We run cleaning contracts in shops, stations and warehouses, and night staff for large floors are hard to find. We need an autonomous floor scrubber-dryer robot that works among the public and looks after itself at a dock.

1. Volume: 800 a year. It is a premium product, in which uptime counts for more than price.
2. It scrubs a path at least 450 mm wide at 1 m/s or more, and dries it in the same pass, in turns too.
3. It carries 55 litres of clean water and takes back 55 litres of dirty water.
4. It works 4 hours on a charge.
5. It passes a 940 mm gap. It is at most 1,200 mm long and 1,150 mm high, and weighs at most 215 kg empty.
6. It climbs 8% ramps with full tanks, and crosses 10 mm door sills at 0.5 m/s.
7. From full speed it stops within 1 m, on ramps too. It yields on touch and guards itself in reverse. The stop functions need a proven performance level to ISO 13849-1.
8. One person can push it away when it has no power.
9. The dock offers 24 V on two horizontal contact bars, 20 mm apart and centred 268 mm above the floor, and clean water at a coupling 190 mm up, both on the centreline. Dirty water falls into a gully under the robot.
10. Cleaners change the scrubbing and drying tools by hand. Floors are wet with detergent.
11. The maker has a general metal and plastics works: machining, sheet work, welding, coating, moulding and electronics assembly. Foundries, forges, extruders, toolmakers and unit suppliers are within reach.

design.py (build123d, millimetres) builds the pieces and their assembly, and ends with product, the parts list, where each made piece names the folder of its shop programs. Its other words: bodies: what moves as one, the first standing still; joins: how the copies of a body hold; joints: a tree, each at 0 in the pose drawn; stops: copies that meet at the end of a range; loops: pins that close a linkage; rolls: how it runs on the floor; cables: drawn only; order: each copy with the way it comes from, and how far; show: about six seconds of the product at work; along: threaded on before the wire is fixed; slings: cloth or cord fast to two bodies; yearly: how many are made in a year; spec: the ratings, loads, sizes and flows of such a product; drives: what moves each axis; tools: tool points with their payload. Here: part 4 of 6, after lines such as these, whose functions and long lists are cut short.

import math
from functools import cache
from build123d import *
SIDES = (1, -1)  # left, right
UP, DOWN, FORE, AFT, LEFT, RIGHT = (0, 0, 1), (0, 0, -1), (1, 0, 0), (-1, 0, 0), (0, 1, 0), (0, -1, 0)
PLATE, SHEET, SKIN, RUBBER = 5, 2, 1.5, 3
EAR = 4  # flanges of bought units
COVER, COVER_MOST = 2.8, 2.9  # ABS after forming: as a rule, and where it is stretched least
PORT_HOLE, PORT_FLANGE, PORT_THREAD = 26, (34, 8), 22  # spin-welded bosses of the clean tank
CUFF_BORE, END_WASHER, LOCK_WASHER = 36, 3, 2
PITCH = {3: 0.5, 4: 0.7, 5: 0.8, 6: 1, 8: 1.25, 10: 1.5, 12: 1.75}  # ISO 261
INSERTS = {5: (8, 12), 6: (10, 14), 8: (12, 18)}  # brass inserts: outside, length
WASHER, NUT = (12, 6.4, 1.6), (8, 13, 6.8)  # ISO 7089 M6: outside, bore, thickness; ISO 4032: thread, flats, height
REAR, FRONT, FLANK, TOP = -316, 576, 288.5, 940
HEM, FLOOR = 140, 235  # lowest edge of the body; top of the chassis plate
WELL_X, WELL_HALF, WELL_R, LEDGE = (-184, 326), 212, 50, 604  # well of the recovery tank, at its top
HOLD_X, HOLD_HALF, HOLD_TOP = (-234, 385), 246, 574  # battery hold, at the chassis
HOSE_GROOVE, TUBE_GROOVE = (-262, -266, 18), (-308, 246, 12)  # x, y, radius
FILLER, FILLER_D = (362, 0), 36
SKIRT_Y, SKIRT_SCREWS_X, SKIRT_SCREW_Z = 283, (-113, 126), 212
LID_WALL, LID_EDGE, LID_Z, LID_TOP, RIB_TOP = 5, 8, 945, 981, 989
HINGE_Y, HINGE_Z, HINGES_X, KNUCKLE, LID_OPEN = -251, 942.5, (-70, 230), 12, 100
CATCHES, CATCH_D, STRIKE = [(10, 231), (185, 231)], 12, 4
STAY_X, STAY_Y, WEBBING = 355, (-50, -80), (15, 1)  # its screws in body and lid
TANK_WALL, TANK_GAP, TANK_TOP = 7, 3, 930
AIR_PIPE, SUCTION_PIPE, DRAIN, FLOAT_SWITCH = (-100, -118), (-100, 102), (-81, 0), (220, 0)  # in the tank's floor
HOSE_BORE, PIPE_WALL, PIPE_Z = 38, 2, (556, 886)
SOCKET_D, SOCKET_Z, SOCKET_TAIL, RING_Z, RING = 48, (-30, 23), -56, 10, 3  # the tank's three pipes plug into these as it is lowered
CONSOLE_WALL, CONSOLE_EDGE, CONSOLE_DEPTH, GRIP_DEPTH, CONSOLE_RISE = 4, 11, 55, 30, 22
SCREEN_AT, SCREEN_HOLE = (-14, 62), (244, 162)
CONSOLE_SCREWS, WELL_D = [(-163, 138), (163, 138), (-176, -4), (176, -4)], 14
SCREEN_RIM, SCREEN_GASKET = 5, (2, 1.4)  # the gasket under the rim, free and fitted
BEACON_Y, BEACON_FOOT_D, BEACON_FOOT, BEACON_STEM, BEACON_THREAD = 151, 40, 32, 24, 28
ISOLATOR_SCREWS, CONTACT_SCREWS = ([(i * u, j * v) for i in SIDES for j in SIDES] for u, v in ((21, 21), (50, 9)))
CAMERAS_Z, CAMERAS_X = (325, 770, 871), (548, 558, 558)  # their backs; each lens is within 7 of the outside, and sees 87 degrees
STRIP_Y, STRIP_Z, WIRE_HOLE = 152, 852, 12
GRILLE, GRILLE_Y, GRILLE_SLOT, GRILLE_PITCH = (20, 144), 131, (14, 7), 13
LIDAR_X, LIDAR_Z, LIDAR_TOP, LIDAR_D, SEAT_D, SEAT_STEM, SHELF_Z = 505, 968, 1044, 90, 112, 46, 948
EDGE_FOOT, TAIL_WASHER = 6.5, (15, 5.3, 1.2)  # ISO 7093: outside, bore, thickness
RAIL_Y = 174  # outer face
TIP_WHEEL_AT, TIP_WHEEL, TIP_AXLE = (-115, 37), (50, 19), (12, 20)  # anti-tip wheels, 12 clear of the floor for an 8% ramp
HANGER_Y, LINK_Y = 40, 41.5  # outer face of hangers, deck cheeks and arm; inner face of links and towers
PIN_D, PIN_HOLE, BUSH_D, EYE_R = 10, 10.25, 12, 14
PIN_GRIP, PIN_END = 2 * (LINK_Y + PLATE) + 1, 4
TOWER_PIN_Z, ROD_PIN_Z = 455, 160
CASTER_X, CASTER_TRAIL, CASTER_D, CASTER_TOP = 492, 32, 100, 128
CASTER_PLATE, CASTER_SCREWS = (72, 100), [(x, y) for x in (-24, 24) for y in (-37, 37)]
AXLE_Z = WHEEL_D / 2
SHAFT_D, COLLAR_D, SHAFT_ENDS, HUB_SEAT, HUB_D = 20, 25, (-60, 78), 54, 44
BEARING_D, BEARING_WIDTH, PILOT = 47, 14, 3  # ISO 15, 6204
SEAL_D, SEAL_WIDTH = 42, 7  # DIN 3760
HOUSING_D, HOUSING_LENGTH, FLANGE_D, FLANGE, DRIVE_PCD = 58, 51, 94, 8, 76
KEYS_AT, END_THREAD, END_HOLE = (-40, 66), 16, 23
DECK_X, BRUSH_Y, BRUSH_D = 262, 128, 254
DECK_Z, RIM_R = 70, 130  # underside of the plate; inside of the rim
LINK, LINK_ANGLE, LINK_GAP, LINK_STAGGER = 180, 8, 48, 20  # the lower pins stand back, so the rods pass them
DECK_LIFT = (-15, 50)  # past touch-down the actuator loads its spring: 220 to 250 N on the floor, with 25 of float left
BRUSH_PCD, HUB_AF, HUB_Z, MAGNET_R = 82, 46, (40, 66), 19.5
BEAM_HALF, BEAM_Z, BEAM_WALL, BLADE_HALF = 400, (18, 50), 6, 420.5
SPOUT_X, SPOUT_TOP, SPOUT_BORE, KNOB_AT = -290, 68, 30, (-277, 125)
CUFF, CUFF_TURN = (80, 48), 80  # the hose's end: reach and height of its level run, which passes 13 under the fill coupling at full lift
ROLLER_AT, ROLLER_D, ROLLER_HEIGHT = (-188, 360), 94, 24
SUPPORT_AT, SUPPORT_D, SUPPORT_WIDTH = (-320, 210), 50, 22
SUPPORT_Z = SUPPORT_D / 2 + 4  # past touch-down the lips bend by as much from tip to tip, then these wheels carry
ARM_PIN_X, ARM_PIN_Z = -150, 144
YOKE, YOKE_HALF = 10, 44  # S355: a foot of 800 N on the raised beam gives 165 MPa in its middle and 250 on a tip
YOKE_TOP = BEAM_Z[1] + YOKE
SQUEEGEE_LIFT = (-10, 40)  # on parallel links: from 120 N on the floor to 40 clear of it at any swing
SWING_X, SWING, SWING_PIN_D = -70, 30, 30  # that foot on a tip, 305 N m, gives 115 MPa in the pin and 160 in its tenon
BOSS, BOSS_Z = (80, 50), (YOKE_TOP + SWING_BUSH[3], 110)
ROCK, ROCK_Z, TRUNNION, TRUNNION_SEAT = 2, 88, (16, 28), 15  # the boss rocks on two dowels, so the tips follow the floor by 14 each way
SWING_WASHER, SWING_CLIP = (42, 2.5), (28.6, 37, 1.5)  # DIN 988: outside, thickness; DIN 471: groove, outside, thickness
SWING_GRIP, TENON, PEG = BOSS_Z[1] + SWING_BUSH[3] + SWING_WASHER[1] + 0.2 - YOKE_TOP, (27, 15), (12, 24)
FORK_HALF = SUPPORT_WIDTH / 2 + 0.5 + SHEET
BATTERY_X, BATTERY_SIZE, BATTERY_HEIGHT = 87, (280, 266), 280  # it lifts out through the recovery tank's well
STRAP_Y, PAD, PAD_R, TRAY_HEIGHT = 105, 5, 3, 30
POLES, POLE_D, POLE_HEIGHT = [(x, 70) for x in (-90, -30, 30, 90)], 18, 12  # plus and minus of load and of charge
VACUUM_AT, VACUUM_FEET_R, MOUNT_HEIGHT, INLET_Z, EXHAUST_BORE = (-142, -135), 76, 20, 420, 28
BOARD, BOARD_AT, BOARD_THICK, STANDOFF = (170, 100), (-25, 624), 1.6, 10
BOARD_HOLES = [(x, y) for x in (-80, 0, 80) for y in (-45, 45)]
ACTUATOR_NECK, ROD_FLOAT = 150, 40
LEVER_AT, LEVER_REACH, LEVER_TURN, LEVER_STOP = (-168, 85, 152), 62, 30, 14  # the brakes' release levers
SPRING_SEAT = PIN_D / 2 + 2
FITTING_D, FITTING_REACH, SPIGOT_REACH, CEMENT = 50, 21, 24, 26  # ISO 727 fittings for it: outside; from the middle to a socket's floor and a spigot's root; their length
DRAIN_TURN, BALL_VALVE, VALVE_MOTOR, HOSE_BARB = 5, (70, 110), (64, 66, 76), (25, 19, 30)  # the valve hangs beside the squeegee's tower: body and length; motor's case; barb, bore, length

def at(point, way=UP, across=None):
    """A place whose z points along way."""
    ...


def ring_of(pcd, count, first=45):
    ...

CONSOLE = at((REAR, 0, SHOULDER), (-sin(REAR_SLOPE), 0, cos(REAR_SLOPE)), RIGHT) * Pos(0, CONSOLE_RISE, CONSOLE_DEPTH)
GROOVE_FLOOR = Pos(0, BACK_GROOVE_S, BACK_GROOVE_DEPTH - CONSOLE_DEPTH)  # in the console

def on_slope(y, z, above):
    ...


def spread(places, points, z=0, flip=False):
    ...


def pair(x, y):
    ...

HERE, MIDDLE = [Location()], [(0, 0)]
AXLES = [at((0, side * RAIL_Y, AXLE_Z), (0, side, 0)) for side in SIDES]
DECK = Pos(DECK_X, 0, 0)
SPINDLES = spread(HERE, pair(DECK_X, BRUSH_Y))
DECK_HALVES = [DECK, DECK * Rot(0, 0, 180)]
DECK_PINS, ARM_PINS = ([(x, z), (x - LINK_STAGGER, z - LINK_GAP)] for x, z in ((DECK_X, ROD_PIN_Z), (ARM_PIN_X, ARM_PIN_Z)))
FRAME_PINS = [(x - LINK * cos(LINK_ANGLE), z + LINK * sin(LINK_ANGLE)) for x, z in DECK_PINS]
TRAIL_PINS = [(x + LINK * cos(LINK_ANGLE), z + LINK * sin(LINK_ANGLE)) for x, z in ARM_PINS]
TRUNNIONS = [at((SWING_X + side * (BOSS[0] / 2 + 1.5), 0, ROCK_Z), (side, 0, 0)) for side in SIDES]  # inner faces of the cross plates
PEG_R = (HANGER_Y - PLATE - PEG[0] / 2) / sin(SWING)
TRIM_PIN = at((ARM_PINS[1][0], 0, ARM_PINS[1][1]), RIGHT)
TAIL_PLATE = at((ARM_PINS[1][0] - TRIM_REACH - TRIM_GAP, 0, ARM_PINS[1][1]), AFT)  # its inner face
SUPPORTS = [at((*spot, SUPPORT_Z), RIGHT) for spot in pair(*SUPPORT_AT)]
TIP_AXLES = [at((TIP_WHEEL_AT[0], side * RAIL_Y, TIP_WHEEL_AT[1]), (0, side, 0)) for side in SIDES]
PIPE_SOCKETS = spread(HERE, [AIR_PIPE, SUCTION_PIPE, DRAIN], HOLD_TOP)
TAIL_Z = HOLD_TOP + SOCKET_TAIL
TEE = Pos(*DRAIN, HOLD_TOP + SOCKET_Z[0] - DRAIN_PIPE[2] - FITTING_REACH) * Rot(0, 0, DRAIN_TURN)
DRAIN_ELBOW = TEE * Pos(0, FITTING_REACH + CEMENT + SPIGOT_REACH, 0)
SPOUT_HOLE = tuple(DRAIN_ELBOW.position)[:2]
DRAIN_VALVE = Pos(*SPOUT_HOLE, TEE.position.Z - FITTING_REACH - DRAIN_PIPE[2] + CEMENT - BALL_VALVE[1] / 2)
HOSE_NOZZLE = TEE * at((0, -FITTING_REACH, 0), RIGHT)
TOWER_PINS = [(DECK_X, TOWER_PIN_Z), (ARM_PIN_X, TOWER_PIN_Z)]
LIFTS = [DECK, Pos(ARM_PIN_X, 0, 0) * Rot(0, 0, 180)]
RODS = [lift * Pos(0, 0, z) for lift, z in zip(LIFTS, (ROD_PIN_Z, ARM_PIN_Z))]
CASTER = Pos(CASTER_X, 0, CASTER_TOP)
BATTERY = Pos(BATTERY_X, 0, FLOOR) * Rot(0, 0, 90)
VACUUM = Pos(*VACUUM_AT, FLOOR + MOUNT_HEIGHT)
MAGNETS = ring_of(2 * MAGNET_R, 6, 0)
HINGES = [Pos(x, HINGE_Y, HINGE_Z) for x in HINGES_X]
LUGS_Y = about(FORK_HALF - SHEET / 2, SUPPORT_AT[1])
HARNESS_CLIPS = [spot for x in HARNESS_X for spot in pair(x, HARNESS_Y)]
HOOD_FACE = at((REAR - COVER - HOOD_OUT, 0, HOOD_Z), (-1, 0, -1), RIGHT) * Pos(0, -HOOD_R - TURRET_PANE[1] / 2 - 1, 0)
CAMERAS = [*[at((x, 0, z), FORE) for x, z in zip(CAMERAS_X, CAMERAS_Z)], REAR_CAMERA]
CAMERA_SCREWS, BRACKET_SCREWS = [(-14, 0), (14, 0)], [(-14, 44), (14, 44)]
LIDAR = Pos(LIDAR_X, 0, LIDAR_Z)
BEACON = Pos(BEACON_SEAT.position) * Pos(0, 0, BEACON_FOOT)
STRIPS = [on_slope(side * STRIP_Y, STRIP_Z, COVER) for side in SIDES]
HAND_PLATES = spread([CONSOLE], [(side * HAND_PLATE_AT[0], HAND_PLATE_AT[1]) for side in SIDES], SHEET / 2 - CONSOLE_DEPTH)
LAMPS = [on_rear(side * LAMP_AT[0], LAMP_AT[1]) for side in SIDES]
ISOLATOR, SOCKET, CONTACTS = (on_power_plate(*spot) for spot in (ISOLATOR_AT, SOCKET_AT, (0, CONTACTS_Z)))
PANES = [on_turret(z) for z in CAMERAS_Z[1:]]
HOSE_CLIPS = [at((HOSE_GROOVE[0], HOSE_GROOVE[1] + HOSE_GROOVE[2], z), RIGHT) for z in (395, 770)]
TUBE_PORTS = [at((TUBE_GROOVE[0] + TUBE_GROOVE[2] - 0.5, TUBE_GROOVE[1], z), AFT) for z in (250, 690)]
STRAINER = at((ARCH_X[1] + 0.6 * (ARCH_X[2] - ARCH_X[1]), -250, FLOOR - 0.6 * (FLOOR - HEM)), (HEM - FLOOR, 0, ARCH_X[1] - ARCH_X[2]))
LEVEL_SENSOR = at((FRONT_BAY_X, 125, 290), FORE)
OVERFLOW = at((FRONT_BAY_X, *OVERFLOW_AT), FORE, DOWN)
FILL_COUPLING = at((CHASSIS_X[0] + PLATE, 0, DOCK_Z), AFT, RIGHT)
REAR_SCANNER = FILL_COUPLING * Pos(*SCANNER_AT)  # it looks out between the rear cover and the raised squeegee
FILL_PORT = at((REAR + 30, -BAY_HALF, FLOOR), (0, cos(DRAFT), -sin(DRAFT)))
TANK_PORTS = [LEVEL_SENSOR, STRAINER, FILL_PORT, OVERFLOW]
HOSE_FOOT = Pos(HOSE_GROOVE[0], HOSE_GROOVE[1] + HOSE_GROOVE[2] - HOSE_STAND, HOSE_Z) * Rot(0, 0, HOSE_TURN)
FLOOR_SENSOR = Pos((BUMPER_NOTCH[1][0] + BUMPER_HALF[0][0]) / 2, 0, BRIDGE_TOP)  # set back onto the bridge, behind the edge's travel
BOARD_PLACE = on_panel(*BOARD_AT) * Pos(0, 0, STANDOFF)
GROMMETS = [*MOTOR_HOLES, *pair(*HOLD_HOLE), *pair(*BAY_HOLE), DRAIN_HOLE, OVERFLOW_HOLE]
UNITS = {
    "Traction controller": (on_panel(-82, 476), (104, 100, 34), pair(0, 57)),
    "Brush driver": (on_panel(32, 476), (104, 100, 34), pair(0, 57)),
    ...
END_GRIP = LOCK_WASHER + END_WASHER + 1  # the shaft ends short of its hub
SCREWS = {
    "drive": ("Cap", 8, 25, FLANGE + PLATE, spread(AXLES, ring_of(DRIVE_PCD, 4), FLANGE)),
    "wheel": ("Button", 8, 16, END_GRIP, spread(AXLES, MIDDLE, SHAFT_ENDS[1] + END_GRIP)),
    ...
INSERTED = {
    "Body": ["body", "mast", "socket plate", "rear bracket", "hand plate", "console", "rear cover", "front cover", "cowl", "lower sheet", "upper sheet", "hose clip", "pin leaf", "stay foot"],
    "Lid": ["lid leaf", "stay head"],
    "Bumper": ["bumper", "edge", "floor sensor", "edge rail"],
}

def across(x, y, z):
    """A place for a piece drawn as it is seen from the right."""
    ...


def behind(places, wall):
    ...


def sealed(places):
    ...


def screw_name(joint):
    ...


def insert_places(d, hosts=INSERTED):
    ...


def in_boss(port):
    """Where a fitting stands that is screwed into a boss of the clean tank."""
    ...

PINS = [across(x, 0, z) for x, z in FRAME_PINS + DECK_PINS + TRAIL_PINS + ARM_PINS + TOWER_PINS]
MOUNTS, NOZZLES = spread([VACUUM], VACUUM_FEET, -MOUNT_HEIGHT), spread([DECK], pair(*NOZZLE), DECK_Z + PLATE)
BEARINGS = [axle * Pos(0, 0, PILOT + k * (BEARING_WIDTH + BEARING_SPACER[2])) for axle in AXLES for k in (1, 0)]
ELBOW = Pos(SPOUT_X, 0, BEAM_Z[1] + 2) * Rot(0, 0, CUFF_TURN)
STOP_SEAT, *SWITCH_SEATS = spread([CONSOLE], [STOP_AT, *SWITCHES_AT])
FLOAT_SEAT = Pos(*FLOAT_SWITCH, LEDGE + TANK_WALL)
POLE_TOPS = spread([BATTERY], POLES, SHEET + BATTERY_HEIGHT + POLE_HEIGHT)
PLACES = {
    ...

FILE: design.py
    "Wheel skirt": [across(0, side * (SKIRT_Y + SHEET / 2), 0) for side in SIDES],
    "Low pane": [at((FRONT + COVER_MOST, 0, CAMERAS_Z[0]), FORE)],
    "Turret pane": [*PANES, HOOD_FACE],
    "Hand plate": HAND_PLATES,
    "Grille": [on_slope(side * GRILLE_Y, STRIP_Z, COVER) for side in SIDES],
    "Standpipe": spread(HERE, [AIR_PIPE, SUCTION_PIPE], PIPE_Z[0]),
    "Drain pipe": [PIPE_SOCKETS[2] * Pos(0, 0, SOCKET_Z[0]), DRAIN_ELBOW * Pos(0, 0, -FITTING_REACH), DRAIN_VALVE * Pos(0, 0, CEMENT - BALL_VALVE[1] / 2)],
    "Battery tray": [BATTERY],
    "Battery strap": spread([BATTERY], pair(0, STRAP_Y)),
    "Battery pad": spread([BATTERY], pair(0, STRAP_Y), SHEET + BATTERY_HEIGHT),
    "Electrics panel": HERE,
    "Mast": HERE,
    "Power plate": HERE,
    "Socket plate": [Pos(0, 0, HOLD_TOP)],
    "Camera bracket": CAMERAS[:1],
    "Turret bracket": CAMERAS[1:3],
    "Rear bracket": HERE,
    "Lidar seat": [LIDAR],
    "Bearing housing": AXLES,
    "Bearing spacer": spread(AXLES, MIDDLE, PILOT + BEARING_WIDTH),
    "Wheel shaft": AXLES,
    "Wheel centre": spread(AXLES, MIDDLE, HUB_SEAT),
    "Tyre": spread(AXLES, MIDDLE, HUB_SEAT),
    "Pivot pin": PINS,
    "Spacer": [across(x, side * (LINK_Y + 10) / 2, z) for x, z in TOWER_PINS for side in SIDES],
    "Link": [across(x, side * (LINK_Y + PLATE / 2), z) * Rot(0, 0, angle) for pins, angle in ((FRAME_PINS, -LINK_ANGLE), (TRAIL_PINS, 180 + LINK_ANGLE)) for x, z in pins for side in SIDES],
    "Deck plate": [DECK * Pos(0, 0, DECK_Z)],
    "Deck cheek": [across(DECK_X, side * (HANGER_Y - PLATE / 2), 0) for side in SIDES],
    "Deck rim": DECK_HALVES,
    "Splash skirt": DECK_HALVES,
    "Deck band": DECK_HALVES,
    "Brush hub": spread(SPINDLES, MIDDLE, HUB_Z[0]),
    "Lift spring": spread(RODS, MIDDLE, SPRING_SEAT),
    "Squeegee arm": [across(0, side * (HANGER_Y - PLATE / 2), 0) for side in SIDES],
    "Cross plate": spread(TRUNNIONS, MIDDLE, YOKE / 2),
    "Tail plate": spread([TAIL_PLATE], MIDDLE, YOKE / 2),
    "Pitch block": [TRIM_PIN],
    "Swing boss": [Pos(SWING_X, 0, 0)],
    "Swing pin": [Pos(SWING_X, 0, YOKE_TOP)],
    "Stop peg": [Pos(SWING_X - PEG_R, 0, YOKE_TOP - TENON[1])],
    "Yoke": HERE,
    "Squeegee beam": HERE,
    "Rear blade": HERE,
    "Front blade": HERE,
    "Rear strap": HERE,
    "Front strap": HERE,
    "Inner lug": [across(*spot, SUPPORT_Z) for spot in pair(SUPPORT_AT[0], LUGS_Y[0])],
    "Outer lug": [across(*spot, SUPPORT_Z) for spot in pair(SUPPORT_AT[0], LUGS_Y[1])],
    "Wheel sleeve": SUPPORTS,
    "Support wheel": SUPPORTS,
    "Tip roller": spread(HERE, pair(*ROLLER_AT), BEAM_Z[1] + 0.5),
    "Control board": [BOARD_PLACE],
    "Left drive": AXLES[:1],
    "Right drive": AXLES[1:],
    "Drive sleeve": AXLES,
    "Brake lever": [across(LEVER_AT[0], side * (LEVER_AT[1] - EAR / 2), LEVER_AT[2]) for side in SIDES],
    "Anti-tip wheel": spread(TIP_AXLES, MIDDLE, 0.5),
    "Anti-tip axle": TIP_AXLES,
    "Lock nut M10": behind(TIP_AXLES, PLATE),
    "Bearing outer ring": BEARINGS,
    "Bearing inner ring": BEARINGS,
    "Lip seal": spread(AXLES, MIDDLE, HOUSING_LENGTH - SEAL_WIDTH - 1),
    "Circlip": spread(AXLES, MIDDLE, PILOT - 1.2),
    "Key": [axle * Pos(0, 0, z) for axle in AXLES for z in KEYS_AT],
    "End washer": spread(SCREWS["wheel"][4] + SCREWS["hub"][4], MIDDLE, 1 - END_GRIP),
    "Lock washer": spread(SCREWS["wheel"][4] + SCREWS["hub"][4], MIDDLE, -LOCK_WASHER),
    "Caster plate": [CASTER],
    "Caster fork": [CASTER],
    "Caster wheel": [across(CASTER_X - CASTER_TRAIL, 0, CASTER_D / 2)],
    "Lock nut M8": spread([CASTER], CASTER_SCREWS, PLATE),
    "Lock nut M6": behind(MOUNTS, PLATE) + spread(SUPPORTS, MIDDLE, FORK_HALF + WASHER[2]),
    "Washer M6": [support * Rot(turn, 0, 0) * Pos(0, 0, FORK_HALF) for support in SUPPORTS for turn in (0, 180)],
    "Nut M8": behind([TAIL_PLATE], 0),
    "Brush motor": spread(SPINDLES, MIDDLE, DECK_Z + PLATE),
    "Brush shaft": spread(SPINDLES, MIDDLE, DECK_Z + PLATE),
    "Magnet": spread(SPINDLES, MAGNETS, HUB_Z[0]),
    "Brush": SPINDLES,
    "Brush keeper": spread(SPINDLES, MIDDLE, HUB_Z[0] - 2),
    "Nozzle": NOZZLES,
    "Pivot bush": [at((x, side * LINK_Y, z), (0, side, 0)) for x, z in FRAME_PINS + TRAIL_PINS + DECK_PINS + ARM_PINS for side in SIDES],
    "Trunnion": spread(TRUNNIONS, MIDDLE, -TRUNNION_SEAT - 1.5),
    "Swing bush": [Pos(SWING_X, 0, BOSS_Z[0]), at((SWING_X, 0, BOSS_Z[1]), DOWN)],
    "Rock bush": TRUNNIONS,
    "Swing washer": [Pos(SWING_X, 0, YOKE_TOP + SWING_GRIP - SWING_WASHER[1])],
    "Pin clip": [pin * Rot(turn, 0, 0) * Pos(0, 0, PIN_GRIP / 2 + 0.05) for pin in PINS for turn in (0, 180)],
    "Swing clip": [Pos(SWING_X, 0, YOKE_TOP + SWING_GRIP + 0.05)],
    "Deck actuator": spread(LIFTS[:1], MIDDLE, TOWER_PIN_Z),
    "Deck rod": RODS[:1],
    "Squeegee actuator": spread(LIFTS[1:], MIDDLE, TOWER_PIN_Z),
    "Squeegee rod": RODS[1:],
    "Spring washer": spread(RODS, MIDDLE, PIN_D / 2),
    "Knob": spread(HERE, pair(*KNOB_AT), YOKE_TOP),
    "Shoulder screw": spread(HERE, pair(*ROLLER_AT), BEAM_Z[1]),
    "Hose elbow": [ELBOW],
    "Battery": spread([BATTERY], MIDDLE, SHEET),
    "Vacuum motor": [VACUUM],
    "Rubber mount": MOUNTS,
    "Air hose": [Pos(*VACUUM_AT, INLET_Z)],
    "Traction controller": [UNITS["Traction controller"][0]],
    "Brush driver": [UNITS["Brush driver"][0]],
    "Safety relay": [UNITS["Safety relay"][0]],
    "Contactor": [UNITS["Contactor"][0]],
    "Dock relay": [UNITS["Dock relay"][0]],
    "Fuse holder": POLE_TOPS[:1],
    "Charge fuse": POLE_TOPS[2:3],
    "Pole boot": POLE_TOPS[1::2],
    "Logic fuse": [UNITS["Logic fuse"][0]],
    "Computer": [UNITS["Computer"][0]],
    "Pump": [UNITS["Pump"][0]],
    "Water valve": [UNITS["Water valve"][0]],
    "Inertial unit": [UNITS["Inertial unit"][0]],
    "Standoff": spread([BOARD_PLACE], BOARD_HOLES, -STANDOFF - PLATE),
    "Cable grommet": spread(HERE, GROMMETS, FLOOR),
    "Slot grommet": HERE,
    "Hose guard": HERE,
    "Harness clip": spread(HERE, HARNESS_CLIPS, FLOOR),
    "Camera": CAMERAS,
    "Lidar": [LIDAR],
    "Screen": spread([CONSOLE], [SCREEN_AT], SCREEN_GASKET[1]),
    "Screen gasket": spread([CONSOLE], [SCREEN_AT]),
    "Console seal": [CONSOLE * GROOVE_FLOOR],
    "Well plug": spread([CONSOLE], CONSOLE_SCREWS),
    "Port seal": spread([CONSOLE], MIDDLE, -CONSOLE_DEPTH),
    "Limiter": spread([CONSOLE], CONSOLE_SCREWS, CONSOLE_WALL - CONSOLE_DEPTH),
    "Stop button": sealed([STOP_SEAT]),
    "Stop collar": sealed([STOP_SEAT]),
    "Switch": sealed(SWITCH_SEATS),
    "Beacon": [BEACON],
    "Lamp": sealed(LAMPS),
    "Light strip": STRIPS,
    "Isolator": [ISOLATOR],
    "Switch block": [ISOLATOR],
    "Charging socket": [SOCKET],
    "Dock contacts": [CONTACTS],
    "Safety edge": HERE,
    "Tail washer": spread(SCREWS["edge"][4], MIDDLE, -TAIL_WASHER[2]),
    "Floor sensor": [FLOOR_SENSOR],
    "Rear safety scanner": [REAR_SCANNER],
    "Pin leaf": HINGES,
    "Lid leaf": HINGES,
    "Hinge clip": [hinge * at((KNUCKLE + 0.15, 0, 0), FORE) for hinge in HINGES],
    "Lid stay": [Pos(STAY_X, 0, TOP)],
    "Lid catch": spread(HERE, CATCHES, LID_Z),
    "Catch strike": spread(HERE, CATCHES, TOP),
    "Tank seal": [Pos(0, 0, TANK_TOP)],
    "Well seal": HERE,
    "Tank outlet": [Pos(*DRAIN, LEDGE)],
    "Pipe socket": PIPE_SOCKETS[:2],
    "Drain socket": PIPE_SOCKETS[2:],
    "Socket ring": spread(PIPE_SOCKETS, MIDDLE, RING_Z) + spread(HERE, [AIR_PIPE, SUCTION_PIPE], PIPE_Z[1] - RING_Z),
    "Socket nut": [place * Rot(0, 0, 90) for place in behind(PIPE_SOCKETS, PLATE)],
    "Float cage": [Pos(*AIR_PIPE, PIPE_Z[1])],
    "Float ball": [Pos(AIR_PIPE[0] + 58, AIR_PIPE[1], PIPE_Z[1] - 58)],
    "Debris basket": [Pos(*SUCTION_PIPE, PIPE_Z[1])],
    "Drain tee": [TEE],
    "Drain elbow": [DRAIN_ELBOW],
    "Hose nozzle": [HOSE_NOZZLE],
    "Drain valve": [DRAIN_VALVE],
    "Spout grommet": [Pos(*SPOUT_HOLE, FLOOR)],
    "Float switch": sealed([FLOAT_SEAT]),
    "Tank boss": TANK_PORTS,
    "Level sensor": [in_boss(LEVEL_SENSOR)],
    "Strainer": [in_boss(STRAINER)],
    "Overflow elbow": [in_boss(OVERFLOW)],
    "Fill coupling": [FILL_COUPLING],
    "Tank barb": [in_boss(FILL_PORT)],
    "Filler cap": [Pos(*FILLER, TOP)],
    "Level tube": [Pos(*TUBE_GROOVE[:2], TUBE_PORTS[0].position.Z)],
    "Drain hose": [HOSE_FOOT],
    "Hose clip": HOSE_CLIPS,
    "Sealing washer M16": [*SWITCH_SEATS, *LAMPS, FLOAT_SEAT],
    "Sealing washer M22": [STOP_SEAT, *spread(TANK_PORTS, MIDDLE, PORT_FLANGE[1])],
    "Tank bush": TUBE_PORTS,
    "Hose clamp": [Pos(*VACUUM_AT, INLET_Z + 12) * Rot(0, 0, 90), Pos(*AIR_PIPE, TAIL_Z + 12) * Rot(0, 0, 90), ELBOW * Pos(0, 0, 9) * Rot(0, 0, 180 - CUFF_TURN)],
    "Mast grommet": [at((LIDAR_X, 0, SHELF_Z - PLATE), DOWN)],
    "Panel nut M10": behind(NOZZLES, PLATE),
    "Panel nut M16": [*behind(SWITCH_SEATS, CONSOLE_WALL), *behind(LAMPS, COVER), *behind([FLOAT_SEAT], TANK_WALL), *behind([FILL_COUPLING], PLATE)],
    "Panel nut M22": [*behind([STOP_SEAT], CONSOLE_WALL), *behind([SOCKET], PLATE)],
    **{f"{part} M{d}": insert_places(d) for part in ("Insert", "Insert boss") for d in INSERTS},
}
for joint, row in SCREWS.items():
    PLACES[screw_name(joint)] = PLACES.get(screw_name(joint), []) + row[4]


def copies(name, piece):
    return [place * piece for place in PLACES[name]]


# ---------------------------------------------------------------- list of pieces

STEEL, STRONG_STEEL, STAINLESS, ALUMINIUM = "mild steel S235", "structural steel S355", "stainless steel 304", "aluminium 6061-T6"
BLACK, GREY, RED, POWDER = "#1d1e20 plastic", "#b9bcbf plastic", "#b8323f rubber", "#17181a paint"
BRIGHT, BRUSHED, SMOKED = "stainless steel", "#8f8674 brushed stainless steel", "#101214 clear"
DRIVE = "brushless gear motor 24 V 300 W, 25:1, with hollow shaft, 35 N m spring brake (50 ms) with latching hand release and release contact, Hall sensors and encoder"
BRUSH_DRIVE = "gear motor 24 V 150 W, 13.6:1, 220 rpm, with sealed output"
DECK_ACTUATOR, SQUEEGEE_ACTUATOR = (f"linear actuator 24 V 25 W 750 N, {high - low} mm stroke, self-locking lead screw, end switches, Hall sensor, slotted rod end" for low, high in (DECK_LIFT, SQUEEGEE_LIFT))
MAIN_SWITCH = "battery isolator switch 24 V 100 A"
SWIVEL = "stainless swivel castor 100 mm, 120 kg, sealed double ball race"
DISC_BRUSH = "10 inch disc brush, polypropylene bristles, hexagon socket with steel keeper plate"
SHUT_OFF = "ball float shut-off with 38 mm ring-seal socket"
BLIND_BOSS = "blind spin-weld boss with moulded-in insert M{}"
HEADS = {"Cap": "ISO4762", "Button": "ISO7380", "Sunk": "ISO10642"}


def made(folder, material, finish):
    return {"folder": folder, "material": material, "finish": finish}


def bought(name, finish=None, grams=None, *threads, **more):
    return {key: value for key, value in {"bought": name, "finish": finish, "grams": grams, "threads": list(threads), **more}.items() if value}


def thread(d, start, length, male=False):
    return {"male": male, "d": d, "pitch": PITCH.get(d, 1.5), "from": start, "to": (*start[:2], start[2] + length)}


def stem(d):
    return thread(d, (0, 0, 0), -14, True)


DRIVE_THREADS = [thread(8, (x, y, -PLATE), -16) for x, y in ring_of(DRIVE_PCD, 4)]
PIECES = {
    "Chassis": made("chassis", STEEL, POWDER),
    "Rail": made("rail", STEEL, POWDER),
    "Cross member": made("cross_member", STEEL, POWDER),
    "Hanger": made("hanger", STEEL, POWDER),
    "Tower": made("tower", STEEL, POWDER),
    "Caster bracket": made("caster_bracket", STEEL, POWDER),
    "Left bumper bracket": made("left_bumper_bracket", STEEL, POWDER),
    "Right bumper bracket": made("right_bumper_bracket", STEEL, POWDER),
    "Dock tab": made("dock_tab", STEEL, POWDER),
    "Body": made("body", "HDPE", BLACK),
    "Lid": made("lid", "HDPE", BLACK),
    "Recovery tank": made("recovery_tank", "HDPE", "#55585c plastic"),
    "Console": made("console", "HDPE", BLACK),
    "Beacon foot": made("beacon_foot", "HDPE", BLACK),
    "Bumper": made("bumper", "HDPE", BLACK),
    "Edge rail": made("edge_rail", "aluminium 6063-T6", "aluminium"),
    "Rear cover": made("rear_cover", "ABS", BLACK),
    "Front cover": made("front_cover", "ABS", BLACK),
    "Cowl": made("cowl", "ABS", BLACK),
    "Lower sheet": made("lower_sheet", STAINLESS, BRUSHED),
    "Upper sheet": made("upper_sheet", STAINLESS, BRUSHED),
    "Wheel skirt": made("wheel_skirt", STEEL, POWDER),
    "Low pane": made("low_pane", "acrylic", SMOKED),
    "Turret pane": made("turret_pane", "acrylic", SMOKED),
    "Hand plate": made("hand_plate", STEEL, POWDER),
    "Grille": made("grille", "acrylic", BLACK),
    "Standpipe": made("standpipe", "HDPE", GREY),
    "Drain pipe": made("drain_pipe", "PVC", GREY),
    "Battery tray": made("battery_tray", STEEL, POWDER),
    "Battery strap": made("battery_strap", STEEL, POWDER),
    "Battery pad": made("battery_pad", "foam", "black foam"),
    "Electrics panel": made("electrics_panel", STEEL, "zinc steel"),
    "Mast": made("mast", STEEL, POWDER),
    "Power plate": made("power_plate", STEEL, POWDER),
    "Socket plate": made("socket_plate", STEEL, POWDER),
    "Camera bracket": made("camera_bracket", "aluminium 5052-H32", "aluminium"),
    "Turret bracket": made("turret_bracket", "aluminium 5052-H32", "aluminium"),
    "Rear bracket": made("rear_bracket", "aluminium 5052-H32", "aluminium"),
    "Lidar seat": made("lidar_seat", ALUMINIUM, "aluminium"),
    "Bearing housing": made("bearing_housing", ALUMINIUM, "aluminium"),
    "Bearing spacer": made("bearing_spacer", ALUMINIUM, "aluminium"),
    "Wheel shaft": made("wheel_shaft", "stainless steel 303", BRIGHT),
    "Wheel centre": made("wheel_centre", "aluminium A356", "aluminium"),
    "Tyre": made("tyre", "rubber NBR", "#bdb9b0 rubber"),
    "Pivot pin": made("pivot_pin", "stainless steel 303", BRIGHT),
    "Spacer": made("spacer", "acetal (POM)", "white plastic"),
    "Link": made("link", STEEL, POWDER),
    "Deck plate": made("deck_plate", STEEL, POWDER),
    "Deck cheek": made("deck_cheek", STEEL, POWDER),
    "Deck rim": made("deck_rim", STEEL, POWDER),
    "Splash skirt": made("splash_skirt", "rubber NR", RED),
    "Deck band": made("deck_band", STEEL, POWDER),
    "Brush hub": made("brush_hub", ALUMINIUM, "aluminium"),
    "Lift spring": made("lift_spring", STAINLESS, BRIGHT),
    "Squeegee arm": made("squeegee_arm", STEEL, POWDER),
    "Cross plate": made("cross_plate", STRONG_STEEL, POWDER),
    "Tail plate": made("tail_plate", STRONG_STEEL, POWDER),
    "Pitch block": made("pitch_block", STEEL, "zinc steel"),
    "Swing boss": made("swing_boss", ALUMINIUM, POWDER),  # the seats of bushes and dowels are masked
    "Swing pin": made("swing_pin", STAINLESS, BRIGHT),
    "Stop peg": made("stop_peg", STEEL, POWDER),
    "Yoke": made("yoke", STRONG_STEEL, POWDER),
    "Squeegee beam": made("squeegee_beam", "aluminium A356", "#b9bcc0 paint"),
    "Rear blade": made("rear_blade", "rubber NR", RED),
    "Front blade": made("front_blade", "rubber NR", RED),
    "Rear strap": made("rear_strap", STAINLESS, BRIGHT),
    "Front strap": made("front_strap", STAINLESS, BRIGHT),
    "Inner lug": made("inner_lug", STAINLESS, BRIGHT),
    "Outer lug": made("outer_lug", STAINLESS, BRIGHT),
    "Wheel sleeve": made("wheel_sleeve", STAINLESS, BRIGHT),
    "Support wheel": made("support_wheel", "PA6", GREY),
    "Tip roller": made("tip_roller", "PP", GREY),
    "Control board": made("control_board", "FR4", "green"),
    "Caster rib": made("caster_rib", STEEL, POWDER),
    "Left drive": bought(DRIVE, POWDER, 7200, *DRIVE_THREADS),
    "Right drive": bought(DRIVE, POWDER, 7200, *DRIVE_THREADS),
    "Drive sleeve": bought(DRIVE, "steel", 370),
    "Brake lever": bought(DRIVE, "zinc steel", 50),
    "Anti-tip wheel": bought("polyamide wheel 50x19, plain bore 12, 150 kg", BLACK, 40, material="PA6"),
    "Anti-tip axle": bought("shoulder screw ISO 7379 12x20 M10, stainless", BRIGHT, 45, thread(10, (0, 0, 0), -16, True)),
    "Lock nut M10": bought("ISO7040 M10"),
    "Bearing outer ring": bought("BEARING 6204"),
    "Bearing inner ring": bought("BEARING 6204"),
    "Lip seal": bought("shaft seal DIN 3760 25x42x7", "black rubber", 12, material="rubber NBR"),
    "Circlip": bought("stainless retaining clip DIN 471 20x1.2", BRIGHT, 2),
    "Key": bought("parallel key DIN 6885 A 6x6x22", "steel", 7),
    "End washer": bought("stainless washer 8.4x28x3", BRIGHT, 13),
    "Lock washer": bought("wedge-lock washer pair M8, DIN 25201, stainless", BRIGHT, 1.2),
    "Caster plate": bought(SWIVEL, BRIGHT, 450),
    "Caster fork": bought(SWIVEL, BRIGHT, 550),
    "Caster wheel": bought(SWIVEL, "dark grey plastic", 500),
    "Lock nut M8": bought("ISO7040 M8"),
    "Lock nut M6": bought("ISO7040 M6"),
    "Washer M6": bought("ISO7089 M6", BRIGHT),
    "Nut M8": bought("ISO4032 M8", BRIGHT),
    "Brush motor": bought(BRUSH_DRIVE, "aluminium", 4300, *[thread(6, (x, y, 0), 10) for x, y in ring_of(BRUSH_PCD, 4)]),
    "Brush shaft": bought(BRUSH_DRIVE, "steel", 400, thread(8, (0, 0, HUB_Z[0] + 1 - DECK_Z - PLATE), END_THREAD)),
    "Magnet": bought("MAGNET 8x3"),
    "Brush": bought(DISC_BRUSH, BLACK, 900),
    "Brush keeper": bought(DISC_BRUSH, "zinc steel", 18, material=STEEL),
    "Nozzle": bought("bulkhead elbow M10 with 5 mm hose barb", BLACK, 6, thread(10, (0, 0, 0), -12, True)),
    "Pivot bush": bought("flanged polymer bush 10x12x5", GREY, 1, material="acetal (POM)"),
    "Swing bush": bought("flanged polymer bush 30x34x16", GREY, 6, material="acetal (POM)"),
    "Rock bush": bought("flanged polymer bush 16x18x10", GREY, 1, material="acetal (POM)"),
    "Swing washer": bought("stainless support washer DIN 988 30x42x2.5", BRIGHT, 13),
    "Pin clip": bought("DIN6799 8"),
    "Swing clip": bought("stainless retaining clip DIN 471 30x1.5", BRIGHT, 3.5),
    "Trunnion": bought(f"ISO2338 {TRUNNION[0]}x{TRUNNION[1]}", BRIGHT),
    "Deck actuator": bought(DECK_ACTUATOR, "dark grey plastic", 1500),
    "Deck rod": bought(DECK_ACTUATOR, BRIGHT, 300),
    "Squeegee actuator": bought(SQUEEGEE_ACTUATOR, "dark grey plastic", 1500),
    "Squeegee rod": bought(SQUEEGEE_ACTUATOR, BRIGHT, 300),
    "Spring washer": bought("stainless support washer 20x30x2", BRIGHT, 6),
    "Knob": bought("star knob screw M8x25", BLACK, 32, thread(8, (0, 0, 0), -25, True)),
    "Shoulder screw": bought("shoulder screw ISO 7379 10x25 M8, stainless", BRIGHT, 30, thread(8, (0, 0, 0), -13, True)),
    "Hose elbow": bought("elbow cuff of the 38 mm suction hose", "black rubber", 110, material="rubber EPDM"),
    "Battery": bought("LiFePO4 battery 24 V 140 Ah with management board, protection, thermistor and charge counter on CAN", "#24507a plastic", 31500, *[thread(8, (x, y, BATTERY_HEIGHT + POLE_HEIGHT), -15) for x, y in POLES]),
    "Vacuum motor": bought("bypass vacuum motor 24 V 300 W with silencer", "zinc steel", 2800),
    "Rubber mount": bought("vibration mount 20x20 M6, male and female", BLACK, 18, thread(6, (0, 0, 0), -15, True), thread(6, (0, 0, MOUNT_HEIGHT), -10)),
    "Air hose": bought("vacuum hose 38 mm", "black rubber", 100, material="rubber EPDM"),
    "Traction controller": bought("two-channel servo controller 24 V 2 x 30 A with safe torque off, safe brake outputs, precharge, looped-through encoder and Hall inputs and CAN", "aluminium", 900),
    "Brush driver": bought("three-channel motor driver 24 V 3 x 20 A with safe torque off, precharge and CAN", "aluminium", 900),
    "Safety relay": bought("two-channel safety relay 24 V 4 W, 30 ms, with six inputs, safe speed and direction monitor for two wheels, watchdog, muting and contactor monitoring", "yellow plastic", 280),
    "Contactor": bought("DC contactor 24 V 100 A with mirror contact", BLACK, 400),
    "Dock relay": bought("power relay 24 V 70 A, normally open", BLACK, 70),
    "Fuse holder": bought("battery-post fuse holder with cover and fuse 100 A", "red plastic", 110, thread(8, (0, 0, 0), -POLE_HEIGHT, True)),
    "Charge fuse": bought("battery-post fuse holder with cover and fuse 50 A", "red plastic", 110, thread(8, (0, 0, 0), -POLE_HEIGHT, True)),
    "Pole boot": bought("insulating boot for a bolted lug", "black rubber", 9, material="rubber EPDM"),
    "Logic fuse": bought("blade fuse holder with fuse 10 A", BLACK, 22),
    "Computer": bought("fanless navigation computer 32 TOPS with radio, 24 V 30 W", "aluminium", 1500),
    "Pump": bought("diaphragm water pump 24 V 20 W, 1.5 l/min, with bypass", "dark grey plastic", 750),
    "Water valve": bought("solenoid valve 24 V 5 W with two outlets", "dark grey plastic", 200),
    "Inertial unit": bought("inertial sensor 5 V 0.3 W", "orange plastic", 40),
    "Standoff": bought("STANDOFF M3x15"),
    "Cable grommet": bought("open grommet 36", "black rubber", 4, material="rubber EPDM"),
    "Slot grommet": bought("edge grommet strip", "black rubber", 11, material="rubber EPDM"),
    "Hose guard": bought("self-adhesive edge guard strip", "black rubber", 6, material="rubber EPDM"),
    "Harness clip": bought("cable tie with barbed fir-tree foot, 6.5 mm hole", BLACK, 3, material="PA6"),
    "Camera": bought("stereo depth camera, USB 5 V 2 W", "dark grey paint", 75, *[thread(4, (x, y, 0), 6) for x, y in CAMERA_SCREWS]),
    "Lidar": bought("32-beam lidar 24 V 10 W", "#0c0d0e plastic", 800),
    "Screen": bought("10.1 inch panel-mount touch screen 24 V 8 W, front IP65", "#0d1626 plastic", 850),
    "Screen gasket": bought("closed-cell EPDM foam panel gasket 254x172x2", "black foam", 1.5, material="foam"),
    "Console seal": bought("closed-cell EPDM sponge tube 7x4, 355 long", "black foam", 5, material="foam"),
    "Well plug": bought("cup sealing plug 14", "black rubber", 0.8, material="rubber EPDM"),
    "Port seal": bought("slit membrane grommet 36 for six cables", "black rubber", 7, material="rubber EPDM"),
    "Limiter": bought("headed compression limiter M6, 10x4, stainless", BRIGHT, 4),
    "Stop button": bought("emergency stop button 22 mm, two break contacts", "#d2222a plastic", 60, stem(22)),
    "Stop collar": bought("yellow legend ring, 22 mm", "#e2b528 plastic", 5),
    "Switch": bought("sealed metal push button switch 16 mm", "chrome", 20, stem(16)),
    "Beacon": bought("amber LED beacon 24 V 2 W", "#f5a11a plastic", 70, thread(12, (0, 0, 0), -BEACON_STEM, True)),
    "Lamp": bought("green LED marker lamp 24 V 0.5 W", "#7df0b0 plastic", 15, stem(16)),
    "Light strip": bought("LED light strip 24 V 1 W", "#cfeee0 plastic", 25),
    "Isolator": bought(MAIN_SWITCH, "#d2222a plastic", 50),
    "Switch block": bought(MAIN_SWITCH, GREY, 160, *[thread(4, (x, y, -PLATE), -10) for x, y in ISOLATOR_SCREWS]),
    "Charging socket": bought("charging socket 24 V 40 A with pilot contact and cap", "chrome", 60, stem(22)),
    "Dock contacts": bought("two-pole docking contact block 24 V 40 A", "dark grey plastic", 120),
    "Safety edge": bought("contoured hollow rubber safety edge switch 84x78 with T-slot foot, 70 mm travel, switches within 5 mm", "black rubber", 800, material="rubber EPDM"),
    "Tail washer": bought("large stainless washer ISO 7093 5.3x15x1.2", BRIGHT, 1.5),
    "Floor sensor": bought("line laser obstacle sensor 5 V 1 W", "aluminium", 60),
    "Rear safety scanner": bought("solid-state safety laser scanner 24 V 3 W, IEC 61496-3, 150 degree view, 1.1 m range, 70 ms, switched fields, two safe outputs, IP65", BLACK, 170),
    "Pin leaf": bought("lift-off friction hinge 1 N m, pin leaf", "blackened steel", 22),

    "Lid leaf": bought("lift-off friction hinge 1 N m, socket leaf", "blackened steel", 28),
    "Hinge clip": bought("DIN6799 3.2"),
    "Lid stay": bought("check strap, polyester webbing 15 mm with two eyelets", "black fabric", 4, material="fabric"),
    "Lid catch": bought("sealed press-in magnet catch 12 mm with barbed case, 35 N", BRIGHT, 8),
    "Catch strike": bought("strike disc 16x4 with M5 stud", BRIGHT, 8, thread(5, (0, 0, 0), -8, True), material="stainless steel 430"),
    "Tank seal": bought("hollow EPDM sponge edge seal, 3 N a 100 mm, joined to a ring", "black foam", 130, material="foam"),
    "Well seal": bought("closed-cell EPDM sponge strip 16x12, joined to a ring", "black foam", 50, material="foam"),
    "Tank outlet": bought("flush spin-weld tank outlet with chamfered 38 mm spigot", GREY, 25, material="HDPE"),
    "Pipe socket": bought("PVC bulkhead push-fit socket for 38 mm pipe", GREY, 75, thread(SOCKET_D, (0, 0, 0), -20, True), material="PVC"),
    "Drain socket": bought("PVC bulkhead push-fit socket for 38 mm pipe, with 40 mm cement socket", GREY, 75, thread(SOCKET_D, (0, 0, 0), SOCKET_TAIL, True), material="PVC"),
    "Socket ring": bought(f"O-ring {HOSE_BORE}x{RING}", "black rubber", 1, material="rubber EPDM"),
    "Socket nut": bought("panel nut M48x1.5", BLACK, 8, thread(SOCKET_D, (0, 0, 0), 7)),
    "Float cage": bought(SHUT_OFF, "white plastic", 70),
    "Float ball": bought(SHUT_OFF, "white plastic", 10),
    "Debris basket": bought("debris basket with inlet bend and 38 mm ring-seal socket", GREY, 180),
    "Drain tee": bought("PVC tee with 40 mm cement sockets", GREY, 120, material="PVC"),
    "Drain elbow": bought("PVC elbow with 40 mm spigot and cement socket", GREY, 80, material="PVC"),
    "Hose nozzle": bought("PVC hose nozzle, 40 mm spigot to 25 mm barb", GREY, 40, material="PVC"),
    "Drain valve": bought("motorised full-bore PVC ball valve DN32 with 40 mm cement sockets, 24 V 5 W, self-closing by capacitor, with a contact that reports it shut", GREY, 750),
    "Spout grommet": bought("open grommet 46", "black rubber", 6, material="rubber EPDM"),
    "Float switch": bought("stem float level switch with plug", "white plastic", 70, stem(16)),
    "Tank boss": bought("spin-weld tank boss M22x1.5", BLACK, 5, thread(PORT_THREAD, (0, 0, PORT_FLANGE[1]), -14), material="HDPE"),
    "Level sensor": bought("water level sensor 3.3 V, M22", BLACK, 40, stem(PORT_THREAD)),
    "Strainer": bought("stainless water strainer with shut-off, M22", "chrome", 160, stem(PORT_THREAD)),
    "Overflow elbow": bought("elbow M22 with 19 mm hose barb", GREY, 14, stem(PORT_THREAD)),
    "Fill coupling": bought("bulkhead fill coupling with check valve", BRIGHT, 45, stem(16)),
    "Tank barb": bought("nipple M22 with 8 mm hose barb", GREY, 8, stem(PORT_THREAD)),
    "Filler cap": bought("vented filler plug 36", "#2a66c8 rubber", 18, material="rubber EPDM"),
    "Level tube": bought("sight tube with two barbed elbows", "#9aa6d6 plastic", 70),
    "Drain hose": bought("drain hose 24 mm with cap", "black rubber", 220, material="rubber EPDM"),
    "Hose clip": bought("spring clip for 30 mm hose", BRIGHT, 10),
    "Sealing washer M16": bought("sealing washer 16x21x3", "black rubber", 0.5, material="rubber EPDM"),
    "Sealing washer M22": bought("sealing washer 22x30x3", "black rubber", 1.1, material="rubber EPDM"),
    "Tank bush": bought("flanged tank sealing bush 10x14", "black rubber", 0.7, material="rubber EPDM"),
    "Hose clamp": bought("worm-drive hose clamp DIN 3017 32-50 with thumb screw", BRIGHT, 22),
    "Mast grommet": bought("open grommet 16", "black rubber", 1, material="rubber EPDM"),
    "Panel nut M10": bought("panel nut M10x1.5", BLACK, 1, thread(10, (0, 0, 0), 6)),
    "Panel nut M16": bought("panel nut M16x1.5", BLACK, 2, thread(16, (0, 0, 0), 4)),
    "Panel nut M22": bought("panel nut M22x1.5", BLACK, 3, thread(22, (0, 0, 0), 5)),
    **{f"Insert M{d}": bought(BLIND_BOSS.format(d), "brass", grams, thread(d, (0, 0, 0), -INSERTS[d][1]), material="brass C360") for d, grams in zip(INSERTS, (3, 6, 10))},
    **{f"Insert boss M{d}": bought(BLIND_BOSS.format(d), BLACK, grams, material="HDPE") for d, grams in zip(INSERTS, (1.7, 2.3, 4.5))},
    **{screw_name(joint): bought(f"{HEADS[head]} M{d}x{length}", BRIGHT) for joint, (head, d, length, *_) in SCREWS.items()},
}


def named(piece, *numbers):
    """Names of a piece's copies: those numbered, or all."""
    return [f"{piece}-{n}" for n in numbers or range(1, len(PLACES[piece]) + 1)]


def every(*pieces):
    return [copy for piece in pieces for copy in named(piece)]


def numbered(piece, joint, joints, half):
    first, count = sum(len(SCREWS[j][4]) for j in joints[:joints.index(joint)]), len(SCREWS[joint][4])
    names = named(piece)[first:first + count]
    return names[(half - 1) * count // 2:half * count // 2] if half else names


def screws(joint, half=0):
    """Names of a joint's screws; half 1 or 2 gives those of the left or right side."""
    return numbered(screw_name(joint), joint, [j for j in SCREWS if screw_name(j) == screw_name(joint)], half)


def magnets(hub):
    return named("Magnet")[(hub - 1) * len(MAGNETS):hub * len(MAGNETS)]


def inserts(host, part="Insert"):
    before = list(INSERTED)[:list(INSERTED).index(host)]
    return [copy for d in INSERTS for copy in named(f"{part} M{d}")[len(insert_places(d, before)):len(insert_places(d, [*before, host]))]]


# ---------------------------------------------------------------- what moves

HANDS = ((1, "left", 1), (2, "right", -1))
DECK_LINKS, TRAIL_LINKS = ([(first + 2 * k + n, f"{level} {hand} {kind}", k, side) for k, level in enumerate(("upper", "lower")) for n, hand, side in HANDS] for first, kind in ((0, "link"), (4, "trailing link")))

BODIES = {
    "frame": ["Chassis-1"],
    **{f"{hand} wheel": [f"{piece}-{n}" for piece in ("Wheel shaft", "Wheel centre", "Tyre", "Drive sleeve", "Circlip", "End washer", "Lock washer")]
       + named("Key", 2 * n - 1, 2 * n) + named("Bearing inner ring", 2 * n - 1, 2 * n) + screws("wheel", n) for n, hand, _ in HANDS},
    "caster fork": ["Caster fork-1"],
    "caster wheel": ["Caster wheel-1"],
    **{f"{hand} brake lever": [f"Brake lever-{n}"] for n, hand, _ in HANDS},
    **{f"{hand} anti-tip wheel": [f"Anti-tip wheel-{n}"] for n, hand, _ in HANDS},
    **{name: [f"Link-{n}", *named("Pivot bush", n, n + 8)] for n, name, _, _ in DECK_LINKS + TRAIL_LINKS},
    "deck": every("Deck plate", "Deck cheek", "Deck rim", "Splash skirt", "Deck band", "Brush motor", "Nozzle", "Panel nut M10")
    + named("Pivot pin", 3, 4) + named("Pin clip", 5, 6, 7, 8) + screws("band") + screws("brush motor"),
    **{f"{hand} brush": [f"Brush shaft-{n}", f"Brush hub-{n}", f"Brush-{n}", f"Brush keeper-{n}", f"End washer-{n + 2}", f"Lock washer-{n + 2}"] + magnets(n) + screws("hub", n) for n, hand, _ in HANDS},
    "deck actuator": ["Deck actuator-1"],
    "deck rod": ["Deck rod-1", "Lift spring-1", "Spring washer-1"],
    "squeegee actuator": ["Squeegee actuator-1"],
    "squeegee rod": ["Squeegee rod-1", "Lift spring-2", "Spring washer-2"],
    "squeegee arm": every("Squeegee arm", "Cross plate", "Tail plate", "Pitch block", "Nut M8", "Rock bush") + named("Pivot pin", 7, 8) + named("Pin clip", 13, 14, 15, 16) + screws("pitch"),
    "swing boss": every("Swing boss", "Swing bush", "Trunnion"),
    "squeegee": every("Yoke", "Swing pin", "Stop peg", "Swing washer", "Swing clip", "Squeegee beam", "Rear blade", "Front blade", "Rear strap", "Front strap", "Inner lug", "Outer lug", "Wheel sleeve", "Washer M6", "Knob", "Shoulder screw", "Hose elbow")
    + ["Hose clamp-3"] + named("Lock nut M6", 4, 5) + screws("rear blade") + screws("front blade") + screws("support"),
    **{f"{hand} roller": [f"Tip roller-{n}"] for n, hand, _ in HANDS},
    **{f"{hand} support": [f"Support wheel-{n}"] for n, hand, _ in HANDS},
    "lid": every("Lid", "Lid leaf", "Lid catch") + inserts("Lid") + inserts("Lid", "Insert boss") + screws("lid leaf") + screws("stay head"),
}


def hinge(moves, on, point, axis, name=None, **more):
    return {"name": name or moves, "type": "hinge", "on": on, "moves": moves, "at": point, "axis": axis, **more}


def pin_point(pin, y=0):
    return (pin[0], y, pin[1])


JOINTS = [
    *[hinge(f"{hand} wheel", "frame", (0, side * (RAIL_Y + PILOT + BEARING_WIDTH), AXLE_Z), LEFT) for _, hand, side in HANDS],
    hinge("caster fork", "frame", (CASTER_X, 0, CASTER_TOP - 15), UP, "caster swivel"),
    hinge("caster wheel", "caster fork", (CASTER_X - CASTER_TRAIL, 0, CASTER_D / 2), LEFT),
    *[hinge(f"{hand} brake lever", "frame", (LEVER_AT[0], side * LEVER_AT[1], LEVER_AT[2]), LEFT, range=[0, LEVER_TURN], holds_by=[f"Brake lever-{n}", f"{hand.title()} drive-1"]) for n, hand, side in HANDS],
    *[hinge(f"{hand} anti-tip wheel", "frame", pin_point(TIP_WHEEL_AT, side * (RAIL_Y + TIP_AXLE[1] / 2)), LEFT) for _, hand, side in HANDS],
    *[hinge(name, "frame", pin_point(FRAME_PINS[k], side * LINK_Y), LEFT) for _, name, k, side in DECK_LINKS],
    hinge("deck", "upper left link", pin_point(DECK_PINS[0], LINK_Y), LEFT),
    *[hinge(f"{hand} brush", "deck", (DECK_X, side * BRUSH_Y, DECK_Z + PLATE), UP) for _, hand, side in HANDS],
    *[hinge(name, "frame", pin_point(TRAIL_PINS[k], side * LINK_Y), LEFT) for _, name, k, side in TRAIL_LINKS],
    hinge("squeegee arm", "upper left trailing link", pin_point(ARM_PINS[0], LINK_Y), LEFT),
    *[hinge(f"{what} actuator", "frame", pin_point(pin), LEFT) for what, pin in zip(("deck", "squeegee"), TOWER_PINS)],
    *[{"name": f"{what} lift", "type": "slide", "on": f"{what} actuator", "moves": f"{what} rod", "at": (x, 0, TOWER_PIN_Z - ACTUATOR_NECK), "axis": UP, "range": list(lift)}
      for what, x, lift in (("deck", DECK_X, DECK_LIFT), ("squeegee", ARM_PIN_X, SQUEEGEE_LIFT))],
    hinge("swing boss", "squeegee arm", (SWING_X, 0, ROCK_Z), FORE, "squeegee rock", range=[-ROCK, ROCK], holds_by="load", after={"squeegee lift": SQUEEGEE_LIFT[1]}),
    hinge("squeegee", "swing boss", (SWING_X, 0, sum(BOSS_Z) / 2), UP, "squeegee swing", range=[-SWING, SWING], holds_by="load"),
    *[hinge(f"{hand} roller", "squeegee", (ROLLER_AT[0], side * ROLLER_AT[1], BEAM_Z[1] + ROLLER_HEIGHT / 2), UP) for _, hand, side in HANDS],
    *[hinge(f"{hand} support", "squeegee", (SUPPORT_AT[0], side * SUPPORT_AT[1], SUPPORT_Z), LEFT) for _, hand, side in HANDS],
    hinge("lid", "frame", (HINGES_X[0], HINGE_Y, HINGE_Z), FORE, range=[0, LID_OPEN], holds_by=["Pin leaf-1", "Lid leaf-1"]),
]
LOOPS = [
    *[{"between": [name, "deck"], "at": pin_point(DECK_PINS[k], side * LINK_Y), "axis": LEFT} for _, name, k, side in DECK_LINKS[1:]],
    *[{"between": [name, "squeegee arm"], "at": pin_point(ARM_PINS[k], side * LINK_Y), "axis": LEFT} for _, name, k, side in TRAIL_LINKS[1:]],
    # below touch-down, and over bumps, these two pins ride up the rods' slots against the lift springs
    {"between": ["deck rod", "deck"], "at": pin_point(DECK_PINS[0]), "axis": LEFT},
    {"between": ["squeegee rod", "squeegee arm"], "at": pin_point(ARM_PINS[0]), "axis": LEFT},
]
STOPS = [
    *[{"joint": "deck lift", "at": end, "between": ["Deck rod-1", "Deck actuator-1"]} for end in DECK_LIFT],
    *[{"joint": "squeegee lift", "at": end, "between": ["Squeegee rod-1", "Squeegee actuator-1"]} for end in SQUEEGEE_LIFT],
    *[{"joint": "squeegee swing", "at": -side * SWING, "between": ["Stop peg-1", f"Squeegee arm-{n}"]} for n, _, side in HANDS],
    *[{"joint": "squeegee rock", "at": side * ROCK, "between": ["Yoke-1", f"Squeegee arm-{n}"]} for n, _, side in HANDS],
    *[{"joint": f"{hand} brake lever", "at": end, "between": [f"Brake lever-{n}", f"{hand.title()} drive-1"]} for n, hand, _ in HANDS for end in (0, LEVER_TURN)],
    {"joint": "lid", "at": 0, "between": ["Lid catch-1", "Catch strike-1"]},  # the open lid hangs on its stay, past centre
]


def onto(host, kind, guests):
    return [[guest, host, kind] for guest in guests]


def paired(guests, hosts, kind):
    return [[guest, host, kind] for guest, host in zip(guests, hosts)]


def twice(names):
    return [name for name in names for _ in (0, 1)]


DRAIN_LINE = ["Drain socket-1", "Drain pipe-1", "Drain tee-1", "Drain elbow-1", "Drain pipe-2", "Drain valve-1", "Drain pipe-3"]
JOINS = [
    *onto("Chassis-1", "weld", every("Rail", "Cross member", "Hanger", "Tower", "Caster bracket", "Caster rib", "Dock tab", "Battery tray")),  # stitched MIG fillets, as on deck, arm and yoke
    *onto("Cross member-1", "weld", named("Rail")),  # unbroken fillets on both sides, as along the rails over the axle
    *paired(every("Left bumper bracket", "Right bumper bracket"), named("Rail"), "weld"),
    *[join for rib in named("Caster rib") for join in onto(rib, "weld", every("Caster bracket", "Left bumper bracket", "Right bumper bracket"))],  # unbroken MIG fillets
    *onto("Deck plate-1", "weld", every("Deck cheek", "Deck rim")),
    *[join for arm in named("Squeegee arm") for join in onto(arm, "weld", every("Cross plate", "Tail plate"))],
    *onto("Yoke-1", "weld", every("Swing pin", "Stop peg")),
    *onto("Rear strap-1", "weld", every("Inner lug", "Outer lug")),  # TIG
    ["Beacon foot-1", "Console-1", "weld"],  # hot plate
    *onto("Body-1", "weld", named("Tank boss")),  # spun in
    *onto("Recovery tank-1", "weld", every("Tank outlet", "Standpipe")),  # spun in; hot gas round the pipes
    *[join for host in INSERTED for join in onto(f"{host}-1", "weld", inserts(host, "Insert boss"))],  # spun in watertight, as the rotating mould takes no inserts
    *paired(named("Tyre"), named("Wheel centre"), "overmould"),
    *paired(named("Bearing outer ring"), twice(named("Bearing housing")), "press"),
    *paired(named("Bearing inner ring"), twice(named("Wheel shaft")), "press"),
    *paired(named("Circlip"), named("Wheel shaft"), "snap"),
    *paired(named("Lip seal"), named("Bearing housing"), "press"),
    *paired(every("Pivot bush", "Rock bush"), 2 * named("Link") + named("Cross plate"), "press"),
    *onto("Swing boss-1", "press", every("Swing bush", "Trunnion")),
    ["Swing clip-1", "Swing pin-1", "snap"],
    *[join for n in (1, 2) for join in onto(f"Brush hub-{n}", "glue", magnets(n))],
    *[join for n in (1, 2) for join in onto(f"Brush keeper-{n}", "magnet", magnets(n))],
    ["Hose elbow-1", "Squeegee beam-1", "press"],
    *onto("Air hose-1", "press", ["Vacuum motor-1", "Pipe socket-1"]),
    *paired(named("Socket ring"), every("Pipe socket", "Drain socket", "Float cage", "Debris basket"), "press"),
    *paired([*DRAIN_LINE[1:], "Hose nozzle-1"], [*DRAIN_LINE[:-1], "Drain tee-1"], "glue"),  # solvent cement
    *onto("Recovery tank-1", "press", every("Well seal", "Tank seal")),  # one is stretched round the tank, the other's carrier clips round the edge of the mouth
    ["Recovery tank-1", "Body-1", "rests"],
    *paired(named("Socket ring", 4, 5), named("Standpipe"), "press"),  # cage and basket pull off for cleaning
    *onto("Body-1", "press", every("Tank bush", "Filler cap")),
    *onto("Level tube-1", "press", named("Tank bush")),
    *onto("Battery-1", "press", named("Pole boot")),
    *paired(named("Hose clamp"), every("Air hose", "Air hose", "Hose elbow"), "clamp"),
    ["Mast grommet-1", "Mast-1", "press"],
    ["Isolator-1", "Switch block-1", "press"],  # its handle latches onto a square shaft
    *onto("Drain hose-1", "clamp", named("Hose clip")),
    *onto("Chassis-1", "press", every("Cable grommet", "Spout grommet", "Harness clip")),  # lips and barbs spring out under the plate
    ["Hose guard-1", "Chassis-1", "glue"],
    *onto("Electrics panel-1", "press", every("Standoff", "Slot grommet")),  # the standoffs are clinched
    *onto("Lid-1", "press", named("Lid catch")),  # their barbs bite into the wall
    *onto("Cowl-1", "glue", named("Turret pane", 1, 2) + every("Light strip", "Grille")),
    ["Turret pane-3", "Rear cover-1", "glue"],
    ["Low pane-1", "Front cover-1", "glue"],
    *paired(named("Battery pad"), named("Battery strap"), "glue"),
    ["Screen-1", "Console-1", "snap"],
    *onto("Console-1", "press", every("Well plug", "Port seal", "Console seal")),
]

# ---------------------------------------------------------------- order of assembly


def place_of(copy):
    piece, _, n = copy.rpartition("-")
    return PLACES[piece][int(n) - 1]


def turn(place, way):
    """A direction of a place, in the robot's frame."""
    return tuple(round(v, 6) for v in (place * Pos(way)).position - place.position)


def put(names, way, travel=60):
    return [{"put": [name], "from": way, "travel": travel} for name in ([names] if isinstance(names, str) else names)]


def drive_in(names, travel=30, way=UP):
    """Each copy comes along its own axis; those that come the same way share a step."""
    steps = {}
    for name in names:
        steps.setdefault(turn(place_of(name), way), []).append(name)
    return [{"put": some, "from": side, "travel": travel} for side, some in steps.items()]


def fasten(joint, half=0):
    return drive_in(screws(joint, half), SCREWS[joint][2] + 4)


def group(name, steps, way, travel):
    return [{"group": name, "steps": steps}, *put("@" + name, way, travel)]


def pinned(*numbers):
    return [step for n in numbers for step in put(f"Pivot pin-{n}", LEFT, 102) + drive_in(named("Pin clip", 2 * n - 1, 2 * n), 14, AFT)]
